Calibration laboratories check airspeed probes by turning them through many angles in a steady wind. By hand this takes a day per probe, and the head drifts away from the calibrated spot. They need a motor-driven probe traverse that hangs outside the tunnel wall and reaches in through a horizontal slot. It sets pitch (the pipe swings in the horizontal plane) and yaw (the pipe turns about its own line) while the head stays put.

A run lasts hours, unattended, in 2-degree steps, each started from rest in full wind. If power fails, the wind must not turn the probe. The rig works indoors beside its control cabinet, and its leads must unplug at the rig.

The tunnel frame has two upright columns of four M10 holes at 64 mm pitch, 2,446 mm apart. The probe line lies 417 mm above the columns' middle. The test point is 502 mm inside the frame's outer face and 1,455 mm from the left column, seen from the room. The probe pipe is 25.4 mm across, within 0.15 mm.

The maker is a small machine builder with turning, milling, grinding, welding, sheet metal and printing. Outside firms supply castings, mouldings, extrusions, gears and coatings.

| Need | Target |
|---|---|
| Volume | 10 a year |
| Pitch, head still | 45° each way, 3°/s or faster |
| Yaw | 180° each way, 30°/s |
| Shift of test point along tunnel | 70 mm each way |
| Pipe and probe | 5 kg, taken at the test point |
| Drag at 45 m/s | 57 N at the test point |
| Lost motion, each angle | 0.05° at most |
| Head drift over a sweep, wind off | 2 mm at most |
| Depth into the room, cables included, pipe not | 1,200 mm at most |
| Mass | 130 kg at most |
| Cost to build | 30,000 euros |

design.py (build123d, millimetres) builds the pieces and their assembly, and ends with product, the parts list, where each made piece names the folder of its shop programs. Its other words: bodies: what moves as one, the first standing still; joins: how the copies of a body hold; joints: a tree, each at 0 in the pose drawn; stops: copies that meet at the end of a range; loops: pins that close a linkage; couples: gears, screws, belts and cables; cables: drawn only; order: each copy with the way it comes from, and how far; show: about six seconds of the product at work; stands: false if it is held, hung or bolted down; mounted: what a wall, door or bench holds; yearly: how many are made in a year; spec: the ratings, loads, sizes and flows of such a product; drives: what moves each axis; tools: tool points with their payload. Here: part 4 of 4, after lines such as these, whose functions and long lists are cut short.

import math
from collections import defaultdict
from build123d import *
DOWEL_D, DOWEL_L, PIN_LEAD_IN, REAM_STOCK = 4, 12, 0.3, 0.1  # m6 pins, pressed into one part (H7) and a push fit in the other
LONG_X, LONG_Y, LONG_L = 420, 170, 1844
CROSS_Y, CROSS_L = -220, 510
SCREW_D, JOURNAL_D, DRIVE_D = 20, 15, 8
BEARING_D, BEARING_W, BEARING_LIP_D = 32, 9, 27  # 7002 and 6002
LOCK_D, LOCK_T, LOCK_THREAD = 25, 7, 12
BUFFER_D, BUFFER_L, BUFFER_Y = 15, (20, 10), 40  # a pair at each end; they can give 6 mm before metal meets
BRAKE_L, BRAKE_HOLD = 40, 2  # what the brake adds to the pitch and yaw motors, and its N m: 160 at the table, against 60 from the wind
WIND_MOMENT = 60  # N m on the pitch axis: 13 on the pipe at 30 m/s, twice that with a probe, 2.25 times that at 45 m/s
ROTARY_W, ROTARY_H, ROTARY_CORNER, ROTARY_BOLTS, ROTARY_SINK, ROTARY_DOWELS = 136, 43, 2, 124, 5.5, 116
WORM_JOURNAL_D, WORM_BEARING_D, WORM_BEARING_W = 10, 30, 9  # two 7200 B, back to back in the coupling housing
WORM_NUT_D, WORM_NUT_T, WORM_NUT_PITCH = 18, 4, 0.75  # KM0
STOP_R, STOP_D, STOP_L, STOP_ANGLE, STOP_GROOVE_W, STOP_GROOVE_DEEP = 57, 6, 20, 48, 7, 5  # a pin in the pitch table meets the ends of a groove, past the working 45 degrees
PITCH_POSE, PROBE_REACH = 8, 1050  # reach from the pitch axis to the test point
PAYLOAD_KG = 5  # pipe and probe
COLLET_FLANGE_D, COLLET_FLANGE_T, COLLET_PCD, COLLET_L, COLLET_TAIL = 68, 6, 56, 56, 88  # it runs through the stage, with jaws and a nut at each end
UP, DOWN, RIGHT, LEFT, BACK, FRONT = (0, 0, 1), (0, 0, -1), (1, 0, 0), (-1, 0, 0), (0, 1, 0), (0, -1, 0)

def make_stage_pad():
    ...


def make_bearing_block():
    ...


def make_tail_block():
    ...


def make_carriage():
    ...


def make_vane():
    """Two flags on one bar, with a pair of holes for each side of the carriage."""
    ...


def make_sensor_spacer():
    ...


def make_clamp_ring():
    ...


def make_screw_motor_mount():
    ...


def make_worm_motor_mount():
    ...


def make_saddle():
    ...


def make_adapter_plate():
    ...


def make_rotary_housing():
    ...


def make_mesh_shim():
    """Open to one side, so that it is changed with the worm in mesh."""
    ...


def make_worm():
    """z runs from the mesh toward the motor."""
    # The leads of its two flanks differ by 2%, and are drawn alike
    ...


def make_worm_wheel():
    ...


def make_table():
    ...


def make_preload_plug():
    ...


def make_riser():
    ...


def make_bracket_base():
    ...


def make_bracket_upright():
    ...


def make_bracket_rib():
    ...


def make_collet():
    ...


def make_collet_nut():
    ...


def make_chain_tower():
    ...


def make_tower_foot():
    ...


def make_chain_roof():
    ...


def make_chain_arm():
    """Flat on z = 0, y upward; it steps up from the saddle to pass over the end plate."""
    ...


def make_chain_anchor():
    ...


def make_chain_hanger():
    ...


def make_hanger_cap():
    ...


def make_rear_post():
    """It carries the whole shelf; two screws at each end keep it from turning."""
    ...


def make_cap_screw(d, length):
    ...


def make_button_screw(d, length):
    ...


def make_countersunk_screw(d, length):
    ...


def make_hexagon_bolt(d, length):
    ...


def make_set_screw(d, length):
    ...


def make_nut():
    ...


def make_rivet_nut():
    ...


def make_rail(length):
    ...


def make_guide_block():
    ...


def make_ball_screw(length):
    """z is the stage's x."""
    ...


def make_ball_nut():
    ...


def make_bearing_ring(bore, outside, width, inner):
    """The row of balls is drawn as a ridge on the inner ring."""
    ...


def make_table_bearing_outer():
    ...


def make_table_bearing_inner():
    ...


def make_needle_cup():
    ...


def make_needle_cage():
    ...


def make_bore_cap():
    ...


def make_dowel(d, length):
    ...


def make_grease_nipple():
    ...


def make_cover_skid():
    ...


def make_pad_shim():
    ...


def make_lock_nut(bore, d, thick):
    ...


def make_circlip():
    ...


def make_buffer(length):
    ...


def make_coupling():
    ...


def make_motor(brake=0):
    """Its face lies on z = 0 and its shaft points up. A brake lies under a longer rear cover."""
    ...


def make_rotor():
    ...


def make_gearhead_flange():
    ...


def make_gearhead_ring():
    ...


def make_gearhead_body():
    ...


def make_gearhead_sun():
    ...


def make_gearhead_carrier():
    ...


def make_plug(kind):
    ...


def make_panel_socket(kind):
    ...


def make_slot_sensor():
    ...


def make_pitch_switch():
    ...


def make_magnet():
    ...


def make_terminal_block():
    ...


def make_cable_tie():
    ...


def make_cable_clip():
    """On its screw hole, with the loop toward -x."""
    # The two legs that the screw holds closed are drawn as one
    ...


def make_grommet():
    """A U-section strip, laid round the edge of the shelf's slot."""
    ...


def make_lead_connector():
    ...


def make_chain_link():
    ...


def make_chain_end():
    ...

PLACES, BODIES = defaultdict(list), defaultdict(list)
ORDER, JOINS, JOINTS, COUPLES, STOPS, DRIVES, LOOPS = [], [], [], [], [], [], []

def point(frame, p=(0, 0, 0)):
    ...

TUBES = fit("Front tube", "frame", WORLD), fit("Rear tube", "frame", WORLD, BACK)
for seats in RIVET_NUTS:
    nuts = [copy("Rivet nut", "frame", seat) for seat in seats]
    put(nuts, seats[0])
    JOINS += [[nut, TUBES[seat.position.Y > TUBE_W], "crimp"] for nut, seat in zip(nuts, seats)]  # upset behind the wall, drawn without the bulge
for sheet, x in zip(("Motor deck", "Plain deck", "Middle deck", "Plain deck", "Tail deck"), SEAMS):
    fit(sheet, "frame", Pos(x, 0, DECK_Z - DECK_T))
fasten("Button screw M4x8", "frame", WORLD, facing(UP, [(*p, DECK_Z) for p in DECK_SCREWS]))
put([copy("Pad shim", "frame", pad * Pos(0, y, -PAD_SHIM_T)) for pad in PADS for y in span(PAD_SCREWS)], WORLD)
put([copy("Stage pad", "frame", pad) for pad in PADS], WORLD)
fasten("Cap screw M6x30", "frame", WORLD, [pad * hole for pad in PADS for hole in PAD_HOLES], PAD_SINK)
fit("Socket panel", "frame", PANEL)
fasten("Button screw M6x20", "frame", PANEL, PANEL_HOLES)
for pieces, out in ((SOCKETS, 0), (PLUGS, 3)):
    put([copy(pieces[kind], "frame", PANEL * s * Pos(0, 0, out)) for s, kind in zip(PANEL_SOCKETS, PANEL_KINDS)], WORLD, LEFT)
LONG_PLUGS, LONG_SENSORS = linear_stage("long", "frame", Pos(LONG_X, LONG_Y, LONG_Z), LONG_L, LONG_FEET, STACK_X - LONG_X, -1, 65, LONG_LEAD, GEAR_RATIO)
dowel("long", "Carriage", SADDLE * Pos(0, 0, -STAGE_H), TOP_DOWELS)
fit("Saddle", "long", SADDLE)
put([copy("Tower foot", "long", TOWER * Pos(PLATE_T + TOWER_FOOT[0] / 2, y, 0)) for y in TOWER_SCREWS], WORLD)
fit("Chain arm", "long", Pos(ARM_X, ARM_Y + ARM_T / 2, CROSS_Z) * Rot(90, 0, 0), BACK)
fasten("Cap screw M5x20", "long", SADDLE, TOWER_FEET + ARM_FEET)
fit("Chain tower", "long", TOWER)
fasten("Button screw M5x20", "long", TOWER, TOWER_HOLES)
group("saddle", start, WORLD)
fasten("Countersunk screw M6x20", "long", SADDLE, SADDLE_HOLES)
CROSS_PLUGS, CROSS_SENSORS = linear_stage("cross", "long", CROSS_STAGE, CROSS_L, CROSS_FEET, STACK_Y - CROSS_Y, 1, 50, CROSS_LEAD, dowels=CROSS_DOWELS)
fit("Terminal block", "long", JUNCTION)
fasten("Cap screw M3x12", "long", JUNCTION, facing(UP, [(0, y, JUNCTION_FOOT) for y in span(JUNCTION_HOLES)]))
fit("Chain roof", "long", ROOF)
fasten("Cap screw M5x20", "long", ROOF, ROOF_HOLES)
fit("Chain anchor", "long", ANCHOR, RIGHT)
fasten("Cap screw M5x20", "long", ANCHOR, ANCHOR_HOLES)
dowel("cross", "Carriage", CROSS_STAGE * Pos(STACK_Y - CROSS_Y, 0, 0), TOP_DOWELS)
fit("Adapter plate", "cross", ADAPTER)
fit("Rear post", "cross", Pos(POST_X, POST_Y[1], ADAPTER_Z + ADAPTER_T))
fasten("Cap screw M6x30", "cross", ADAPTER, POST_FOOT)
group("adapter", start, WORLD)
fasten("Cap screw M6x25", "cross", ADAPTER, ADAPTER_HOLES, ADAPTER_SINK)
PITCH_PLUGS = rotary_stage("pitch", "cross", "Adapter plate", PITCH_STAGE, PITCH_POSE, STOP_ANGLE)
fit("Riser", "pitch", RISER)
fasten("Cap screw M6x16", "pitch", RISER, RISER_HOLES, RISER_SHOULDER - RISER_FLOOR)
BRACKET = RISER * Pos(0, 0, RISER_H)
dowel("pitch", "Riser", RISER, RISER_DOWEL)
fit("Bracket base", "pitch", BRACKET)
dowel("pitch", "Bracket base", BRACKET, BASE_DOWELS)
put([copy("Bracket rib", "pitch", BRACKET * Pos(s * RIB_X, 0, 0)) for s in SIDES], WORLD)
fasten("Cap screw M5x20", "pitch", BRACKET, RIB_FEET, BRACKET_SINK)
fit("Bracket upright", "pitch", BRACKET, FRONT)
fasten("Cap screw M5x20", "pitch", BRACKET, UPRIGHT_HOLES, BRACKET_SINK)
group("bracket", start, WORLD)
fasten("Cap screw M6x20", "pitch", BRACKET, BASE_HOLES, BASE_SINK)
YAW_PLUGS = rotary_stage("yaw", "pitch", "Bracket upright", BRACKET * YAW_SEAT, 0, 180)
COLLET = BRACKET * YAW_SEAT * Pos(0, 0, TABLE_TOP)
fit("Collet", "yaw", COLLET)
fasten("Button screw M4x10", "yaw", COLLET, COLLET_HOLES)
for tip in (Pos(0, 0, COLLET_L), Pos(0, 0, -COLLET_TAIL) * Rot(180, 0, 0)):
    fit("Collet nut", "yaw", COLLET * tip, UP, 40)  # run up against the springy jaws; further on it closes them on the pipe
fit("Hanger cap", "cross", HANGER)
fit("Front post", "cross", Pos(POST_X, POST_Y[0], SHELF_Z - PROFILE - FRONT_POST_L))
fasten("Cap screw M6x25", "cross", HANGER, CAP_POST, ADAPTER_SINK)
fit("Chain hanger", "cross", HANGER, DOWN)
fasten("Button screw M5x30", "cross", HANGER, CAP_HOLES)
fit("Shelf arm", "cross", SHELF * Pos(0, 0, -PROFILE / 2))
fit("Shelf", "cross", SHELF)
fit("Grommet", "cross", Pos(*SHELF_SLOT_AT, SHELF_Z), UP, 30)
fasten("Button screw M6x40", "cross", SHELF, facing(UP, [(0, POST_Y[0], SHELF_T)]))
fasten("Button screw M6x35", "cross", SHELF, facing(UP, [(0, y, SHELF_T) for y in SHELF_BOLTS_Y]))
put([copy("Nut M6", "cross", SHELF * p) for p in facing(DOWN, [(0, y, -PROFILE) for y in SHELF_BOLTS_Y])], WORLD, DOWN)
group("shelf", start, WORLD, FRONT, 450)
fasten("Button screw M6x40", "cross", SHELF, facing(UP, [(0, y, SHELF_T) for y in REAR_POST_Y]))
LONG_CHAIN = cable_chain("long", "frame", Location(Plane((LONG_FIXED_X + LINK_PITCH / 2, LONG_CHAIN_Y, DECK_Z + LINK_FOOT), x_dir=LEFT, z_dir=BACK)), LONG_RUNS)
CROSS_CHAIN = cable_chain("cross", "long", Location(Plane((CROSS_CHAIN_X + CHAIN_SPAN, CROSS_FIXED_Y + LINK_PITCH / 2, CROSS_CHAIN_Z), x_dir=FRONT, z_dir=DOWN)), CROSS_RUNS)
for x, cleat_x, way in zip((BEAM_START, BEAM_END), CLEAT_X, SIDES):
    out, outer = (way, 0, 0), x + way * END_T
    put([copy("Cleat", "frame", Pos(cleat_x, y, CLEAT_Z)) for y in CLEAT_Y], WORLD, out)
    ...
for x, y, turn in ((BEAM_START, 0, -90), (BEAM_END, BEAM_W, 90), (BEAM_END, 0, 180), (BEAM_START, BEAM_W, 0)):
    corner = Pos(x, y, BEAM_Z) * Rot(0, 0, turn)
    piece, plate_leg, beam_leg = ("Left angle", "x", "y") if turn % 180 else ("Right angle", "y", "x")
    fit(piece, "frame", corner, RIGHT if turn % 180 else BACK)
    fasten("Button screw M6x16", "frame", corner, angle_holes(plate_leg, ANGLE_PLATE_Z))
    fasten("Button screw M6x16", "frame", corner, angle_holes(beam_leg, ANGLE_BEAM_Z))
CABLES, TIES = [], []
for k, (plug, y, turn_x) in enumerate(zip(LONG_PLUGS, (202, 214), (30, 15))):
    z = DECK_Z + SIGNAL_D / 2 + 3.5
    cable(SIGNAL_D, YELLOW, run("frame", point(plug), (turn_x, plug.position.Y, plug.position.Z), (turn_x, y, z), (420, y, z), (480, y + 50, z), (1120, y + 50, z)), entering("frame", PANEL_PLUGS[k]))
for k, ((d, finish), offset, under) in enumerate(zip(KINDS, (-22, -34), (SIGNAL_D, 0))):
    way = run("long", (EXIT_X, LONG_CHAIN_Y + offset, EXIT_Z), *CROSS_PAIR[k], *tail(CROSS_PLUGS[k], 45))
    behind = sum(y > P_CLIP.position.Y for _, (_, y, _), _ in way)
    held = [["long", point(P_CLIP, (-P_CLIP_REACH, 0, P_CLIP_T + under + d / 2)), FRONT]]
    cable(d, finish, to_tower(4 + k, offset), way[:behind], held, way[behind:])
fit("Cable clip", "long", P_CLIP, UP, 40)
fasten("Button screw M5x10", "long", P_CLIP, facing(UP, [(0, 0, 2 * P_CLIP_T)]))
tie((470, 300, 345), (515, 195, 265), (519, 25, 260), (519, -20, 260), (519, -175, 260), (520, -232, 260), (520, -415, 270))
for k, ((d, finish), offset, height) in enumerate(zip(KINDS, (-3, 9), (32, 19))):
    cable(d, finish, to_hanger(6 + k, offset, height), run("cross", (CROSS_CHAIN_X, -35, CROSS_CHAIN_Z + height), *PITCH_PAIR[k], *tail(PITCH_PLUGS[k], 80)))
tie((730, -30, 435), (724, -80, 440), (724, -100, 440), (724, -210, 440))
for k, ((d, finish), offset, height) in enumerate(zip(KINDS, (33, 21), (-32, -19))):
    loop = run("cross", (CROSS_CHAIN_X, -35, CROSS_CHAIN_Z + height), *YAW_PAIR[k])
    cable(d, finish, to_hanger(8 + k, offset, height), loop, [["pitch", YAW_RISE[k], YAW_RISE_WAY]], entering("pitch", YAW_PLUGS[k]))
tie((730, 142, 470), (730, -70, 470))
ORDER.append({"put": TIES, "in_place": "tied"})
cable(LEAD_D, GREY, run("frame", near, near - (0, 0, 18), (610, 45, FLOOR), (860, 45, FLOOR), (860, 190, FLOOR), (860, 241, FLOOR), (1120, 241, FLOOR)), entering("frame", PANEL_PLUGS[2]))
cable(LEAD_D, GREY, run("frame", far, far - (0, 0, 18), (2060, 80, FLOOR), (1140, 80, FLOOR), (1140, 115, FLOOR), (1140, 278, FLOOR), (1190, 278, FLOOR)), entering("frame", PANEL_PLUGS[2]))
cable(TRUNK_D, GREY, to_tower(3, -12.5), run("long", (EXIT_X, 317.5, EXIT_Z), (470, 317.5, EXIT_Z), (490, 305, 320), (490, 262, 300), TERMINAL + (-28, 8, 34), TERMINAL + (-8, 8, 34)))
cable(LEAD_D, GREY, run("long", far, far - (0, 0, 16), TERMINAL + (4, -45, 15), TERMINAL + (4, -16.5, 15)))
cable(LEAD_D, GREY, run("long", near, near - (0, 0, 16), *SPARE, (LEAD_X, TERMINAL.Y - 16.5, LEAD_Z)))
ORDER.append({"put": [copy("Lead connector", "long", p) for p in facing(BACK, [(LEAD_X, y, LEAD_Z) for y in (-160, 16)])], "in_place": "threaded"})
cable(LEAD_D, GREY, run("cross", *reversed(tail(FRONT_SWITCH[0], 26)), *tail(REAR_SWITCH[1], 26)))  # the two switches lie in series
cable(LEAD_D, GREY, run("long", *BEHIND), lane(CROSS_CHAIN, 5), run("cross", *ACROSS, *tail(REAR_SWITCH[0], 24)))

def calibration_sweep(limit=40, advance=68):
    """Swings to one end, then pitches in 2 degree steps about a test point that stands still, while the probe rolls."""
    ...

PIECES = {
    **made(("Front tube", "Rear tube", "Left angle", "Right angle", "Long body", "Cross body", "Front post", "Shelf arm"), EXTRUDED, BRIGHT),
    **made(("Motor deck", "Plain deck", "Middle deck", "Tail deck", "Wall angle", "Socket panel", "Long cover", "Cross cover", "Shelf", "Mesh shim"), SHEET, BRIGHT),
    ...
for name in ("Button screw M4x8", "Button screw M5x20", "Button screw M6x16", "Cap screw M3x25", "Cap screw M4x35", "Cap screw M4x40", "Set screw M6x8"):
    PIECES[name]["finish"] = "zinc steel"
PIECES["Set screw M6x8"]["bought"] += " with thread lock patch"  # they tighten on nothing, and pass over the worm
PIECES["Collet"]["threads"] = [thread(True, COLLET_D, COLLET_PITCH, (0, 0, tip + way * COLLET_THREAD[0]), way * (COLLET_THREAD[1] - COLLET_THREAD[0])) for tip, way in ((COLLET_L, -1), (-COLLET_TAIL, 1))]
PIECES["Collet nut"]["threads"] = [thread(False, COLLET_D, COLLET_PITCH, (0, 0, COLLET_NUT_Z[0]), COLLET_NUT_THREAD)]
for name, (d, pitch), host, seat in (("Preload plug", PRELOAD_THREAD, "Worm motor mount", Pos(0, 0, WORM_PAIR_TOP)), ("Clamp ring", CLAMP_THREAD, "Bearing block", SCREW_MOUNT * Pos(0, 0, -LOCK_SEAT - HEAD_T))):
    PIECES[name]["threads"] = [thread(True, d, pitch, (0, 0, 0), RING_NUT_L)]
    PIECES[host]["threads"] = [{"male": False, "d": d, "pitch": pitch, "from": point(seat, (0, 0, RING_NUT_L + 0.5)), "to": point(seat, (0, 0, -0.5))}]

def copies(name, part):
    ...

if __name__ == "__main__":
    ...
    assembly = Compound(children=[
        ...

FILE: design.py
        *copies("Stage pad", make_stage_pad()),  # Stage pad
        *copies("Vane", make_vane()),  # Vane
        *copies("Adapter plate", make_adapter_plate()),  # Adapter plate
        *copies("Chain tower", make_chain_tower()),  # Chain tower
        *copies("Chain roof", make_chain_roof()),  # Chain roof
        *copies("Chain arm", make_chain_arm()),  # Chain arm
        *copies("Chain anchor", make_chain_anchor()),  # Chain anchor
        *copies("Chain hanger", make_chain_hanger()),  # Chain hanger
        *copies("Hanger cap", make_hanger_cap()),  # Hanger cap
        *copies("Rear post", make_rear_post()),  # Rear post
        *copies("Bearing block", make_bearing_block()),  # Bearing block
        *copies("Tail block", make_tail_block()),  # Tail block
        *copies("Carriage", make_carriage()),  # Carriage
        *copies("Saddle", make_saddle()),  # Saddle
        *copies("Screw motor mount", make_screw_motor_mount()),  # Screw motor mount
        *copies("Worm motor mount", make_worm_motor_mount()),  # Worm motor mount
        *copies("Rotary housing", make_rotary_housing()),  # Rotary housing
        *copies("Riser", make_riser()),  # Riser
        *copies("Bracket base", make_bracket_base()),  # Bracket base
        *copies("Bracket upright", make_bracket_upright()),  # Bracket upright
        *copies("Bracket rib", make_bracket_rib()),  # Bracket rib
        *copies("Collet", make_collet()),  # Collet
        *copies("Collet nut", make_collet_nut()),  # Collet nut
        *copies("Worm", make_worm()),  # Worm
        *copies("Worm wheel", make_worm_wheel()),  # Worm wheel
        *copies("Table", make_table()),  # Table
        *copies("Preload plug", make_preload_plug()),  # Preload plug
        *copies("Clamp ring", make_clamp_ring()),  # Clamp ring
        *copies("Mesh shim", make_mesh_shim()),  # Mesh shim
        *copies("Sensor spacer", make_sensor_spacer()),  # Sensor spacer
        *copies("Tower foot", make_tower_foot()),  # Tower foot
        *copies("Long rail", make_rail(LONG_L)),  # Long rail
        *copies("Long guide block", make_guide_block()),  # Long guide block
        *copies("Long ball screw", make_ball_screw(LONG_L)),  # Long ball screw
        *copies("Long ball nut", make_ball_nut()),  # Long ball nut
        *copies("Cross rail", make_rail(CROSS_L)),  # Cross rail
        *copies("Cross guide block", make_guide_block()),  # Cross guide block
        *copies("Cross ball screw", make_ball_screw(CROSS_L)),  # Cross ball screw
        *copies("Cross ball nut", make_ball_nut()),  # Cross ball nut
        *copies("Motor", make_motor()),  # Motor
        *copies("Rotor", make_rotor()),  # Rotor
        *copies("Brake motor", make_motor(BRAKE_L)),  # Brake motor
        *copies("Brake rotor", make_rotor()),  # Brake rotor
        *copies("Gearhead flange", make_gearhead_flange()),  # Gearhead flange
        *copies("Gearhead ring", make_gearhead_ring()),  # Gearhead ring
        *copies("Gearhead body", make_gearhead_body()),  # Gearhead body
        *copies("Gearhead sun", make_gearhead_sun()),  # Gearhead sun
        *copies("Gearhead carrier", make_gearhead_carrier()),  # Gearhead carrier
        *copies("Coupling", make_coupling()),  # Coupling
        *copies("Thrust bearing outer", make_bearing_ring(JOURNAL_D, BEARING_D, BEARING_W, inner=False)),  # Thrust bearing outer
        *copies("Thrust bearing inner", make_bearing_ring(JOURNAL_D, BEARING_D, BEARING_W, inner=True)),  # Thrust bearing inner
        *copies("Tail bearing outer", make_bearing_ring(JOURNAL_D, BEARING_D, BEARING_W, inner=False)),  # Tail bearing outer
        *copies("Tail bearing inner", make_bearing_ring(JOURNAL_D, BEARING_D, BEARING_W, inner=True)),  # Tail bearing inner
        *copies("Worm bearing outer", make_bearing_ring(WORM_JOURNAL_D, WORM_BEARING_D, WORM_BEARING_W, inner=False)),  # Worm bearing outer
        *copies("Worm bearing inner", make_bearing_ring(WORM_JOURNAL_D, WORM_BEARING_D, WORM_BEARING_W, inner=True)),  # Worm bearing inner
        *copies("Table bearing outer", make_table_bearing_outer()),  # Table bearing outer
        *copies("Table bearing inner", make_table_bearing_inner()),  # Table bearing inner
        *copies("Needle cup", make_needle_cup()),  # Needle cup
        *copies("Needle cage", make_needle_cage()),  # Needle cage
        *copies("Bore cap", make_bore_cap()),  # Bore cap
        *copies("Lock nut", make_lock_nut(JOURNAL_D, LOCK_D, LOCK_T)),  # Lock nut
        *copies("Worm nut", make_lock_nut(WORM_JOURNAL_D, WORM_NUT_D, WORM_NUT_T)),  # Worm nut
        *copies("Circlip", make_circlip()),  # Circlip
        *copies("Buffer", make_buffer(BUFFER_L[0])),  # Buffer
        *copies("Tail buffer", make_buffer(BUFFER_L[1])),  # Tail buffer
        *copies("Dowel", make_dowel(DOWEL_D, DOWEL_L)),  # Dowel
        *copies("Stop pin", make_dowel(STOP_D, STOP_L)),  # Stop pin
        *copies("Grease nipple", make_grease_nipple()),  # Grease nipple
        *copies("Cover skid", make_cover_skid()),  # Cover skid
        *copies("Pad shim", make_pad_shim()),  # Pad shim
        *copies("Slot sensor", make_slot_sensor()),  # Slot sensor
        *copies("Pitch switch", make_pitch_switch()),  # Pitch switch
        *copies("Magnet", make_magnet()),  # Magnet
        *copies("Terminal block", make_terminal_block()),  # Terminal block
        *copies("Lead connector", make_lead_connector()),  # Lead connector
        *copies("Plug", make_plug("power")),  # Plug
        *copies("Encoder plug", make_plug("encoder")),  # Encoder plug
        *copies("Sensor plug", make_plug("sensor")),  # Sensor plug
        *copies("Panel socket", make_panel_socket("power")),  # Panel socket
        *copies("Encoder socket", make_panel_socket("encoder")),  # Encoder socket
        *copies("Sensor socket", make_panel_socket("sensor")),  # Sensor socket
        *copies("Chain link", make_chain_link()),  # Chain link
        *copies("Chain end", make_chain_end()),  # Chain end
        *copies("Cable tie", make_cable_tie()),  # Cable tie
        *copies("Cable clip", make_cable_clip()),  # Cable clip
        *copies("Grommet", make_grommet()),  # Grommet
        *copies("Rivet nut", make_rivet_nut()),  # Rivet nut
        *copies("Nut M6", make_nut()),  # Nut M6
        *copies("Button screw M4x8", make_button_screw(4, 8)),  # Button screw M4x8
        *copies("Button screw M4x10", make_button_screw(4, 10)),  # Button screw M4x10
        *copies("Button screw M5x10", make_button_screw(5, 10)),  # Button screw M5x10
        *copies("Button screw M5x14", make_button_screw(5, 14)),  # Button screw M5x14
        *copies("Button screw M5x20", make_button_screw(5, 20)),  # Button screw M5x20
        *copies("Button screw M5x30", make_button_screw(5, 30)),  # Button screw M5x30
        *copies("Button screw M6x12", make_button_screw(6, 12)),  # Button screw M6x12
        *copies("Button screw M6x16", make_button_screw(6, 16)),  # Button screw M6x16
        *copies("Button screw M6x20", make_button_screw(6, 20)),  # Button screw M6x20
        *copies("Button screw M6x35", make_button_screw(6, 35)),  # Button screw M6x35
        *copies("Button screw M6x40", make_button_screw(6, 40)),  # Button screw M6x40
        *copies("Cap screw M3x12", make_cap_screw(3, 12)),  # Cap screw M3x12
        *copies("Cap screw M3x20", make_cap_screw(3, 20)),  # Cap screw M3x20
        *copies("Cap screw M3x25", make_cap_screw(3, 25)),  # Cap screw M3x25
        *copies("Cap screw M4x16", make_cap_screw(4, 16)),  # Cap screw M4x16
        *copies("Cap screw M4x25", make_cap_screw(4, 25)),  # Cap screw M4x25
        *copies("Cap screw M4x30", make_cap_screw(4, 30)),  # Cap screw M4x30
        *copies("Cap screw M4x35", make_cap_screw(4, 35)),  # Cap screw M4x35
        *copies("Cap screw M4x40", make_cap_screw(4, 40)),  # Cap screw M4x40
        *copies("Cap screw M5x20", make_cap_screw(5, 20)),  # Cap screw M5x20
        *copies("Cap screw M5x50", make_cap_screw(5, 50)),  # Cap screw M5x50
        *copies("Cap screw M5x100", make_cap_screw(5, 100)),  # Cap screw M5x100
        *copies("Cap screw M6x16", make_cap_screw(6, 16)),  # Cap screw M6x16
        *copies("Cap screw M6x20", make_cap_screw(6, 20)),  # Cap screw M6x20
        *copies("Cap screw M6x25", make_cap_screw(6, 25)),  # Cap screw M6x25
        *copies("Cap screw M6x30", make_cap_screw(6, 30)),  # Cap screw M6x30
        *copies("Countersunk screw M6x20", make_countersunk_screw(6, 20)),  # Countersunk screw M6x20
        *copies("Hexagon bolt M8x20", make_hexagon_bolt(8, 20)),  # Hexagon bolt M8x20
        *copies("Hexagon bolt M8x35", make_hexagon_bolt(8, 35)),  # Hexagon bolt M8x35
        *copies("Set screw M6x8", make_set_screw(6, 8)),  # Set screw M6x8
    ])

product = {
    "name": "Four-axis wind tunnel probe traverse",
    "yearly": 10,
    "pieces": PIECES,
    "bodies": BODIES,
    "joins": JOINS,
    "joints": JOINTS,
    "stops": STOPS,
    "loops": LOOPS,
    "couples": COUPLES,
    "drives": DRIVES,
    "tools": [{"on": "Collet-1", "at": point(COLLET, (0, 0, -COLLET_TAIL)), "payload_kg": PAYLOAD_KG}],  # where the pipe leaves the jaws toward the tunnel; its overhang stands under "loads"
    # Supply, from the control cabinet through the socket panel:
    #   48 V bus, 1,000 W supply: four servo drives of 12 A rated, each on a 16 A slow fuse; pitching into the full wind takes 10.5 A.
    #   Current limits, lasting and peak: drive 1 1.9 and 2.8 A, drive 2 4.7 and 7 A, drive 3 12 and 19 A (for 1 s), drive 4 12 and 15 A.
    #   Stop: a mushroom button with two NC contacts on the cabinet beside the rig opens a two-channel stop relay, which takes away the drives' torque and the brakes' current; pitch and yaw are then held.
    #   5 V, 0.2 A from each drive: its motor's absolute encoder.
    #   24 V, 0.5 A fused logic supply: four slot sensors and two reed switches, on the drives' limit inputs; a dark fork, an open switch or a broken lead stops the axis.
    #   24 V, 2 A fused brake supply: the pitch and yaw brakes, 0.5 A each, released by drives 3 and 4; without current they close.
    # Long motor: drive 1, two yellow cables (power 4 x 1.5 mm2 with earth, encoder 4 pairs), along the deck.
    # Cross motor: drive 2, green power and grey encoder cable, through the long chain.
    # Pitch and yaw motors: drives 3 and 4, a green and a grey cable each, through both chains. These grey cables have a fifth pair, shielded apart, for the brake; it takes two spare poles of the encoder plugs.
    # The green cables are 4 x 1.5 mm2, shielded; all cables in the chains are of a chain grade, for bends of 7.5 diameters.
    # Long sensors: their own leads to the panel, into one plug with a two-hole gland. Cross sensors and pitch switches: terminal block, then a 6-core cable in the long chain.
    "cables": CABLES,
    "order": ORDER,
    "show": calibration_sweep(),
    "stands": False,
    "mounted": ["Wall angle-1", "Wall angle-2"],
    "spec": {
        "grams": 106000,
        "volts": 48,
        "loads": [
            {"joint": "pitch", "newton_metres": WIND_MOMENT},
            # The whole payload at the test point; the weight of pipe and probe lies nearer
            {"on": "Collet-1", "newtons": round(9.81 * PAYLOAD_KG, 2), "way": DOWN, "at": point(BRACKET, (0, PROBE_REACH, ROTARY_W / 2))},
        ],
    },
}
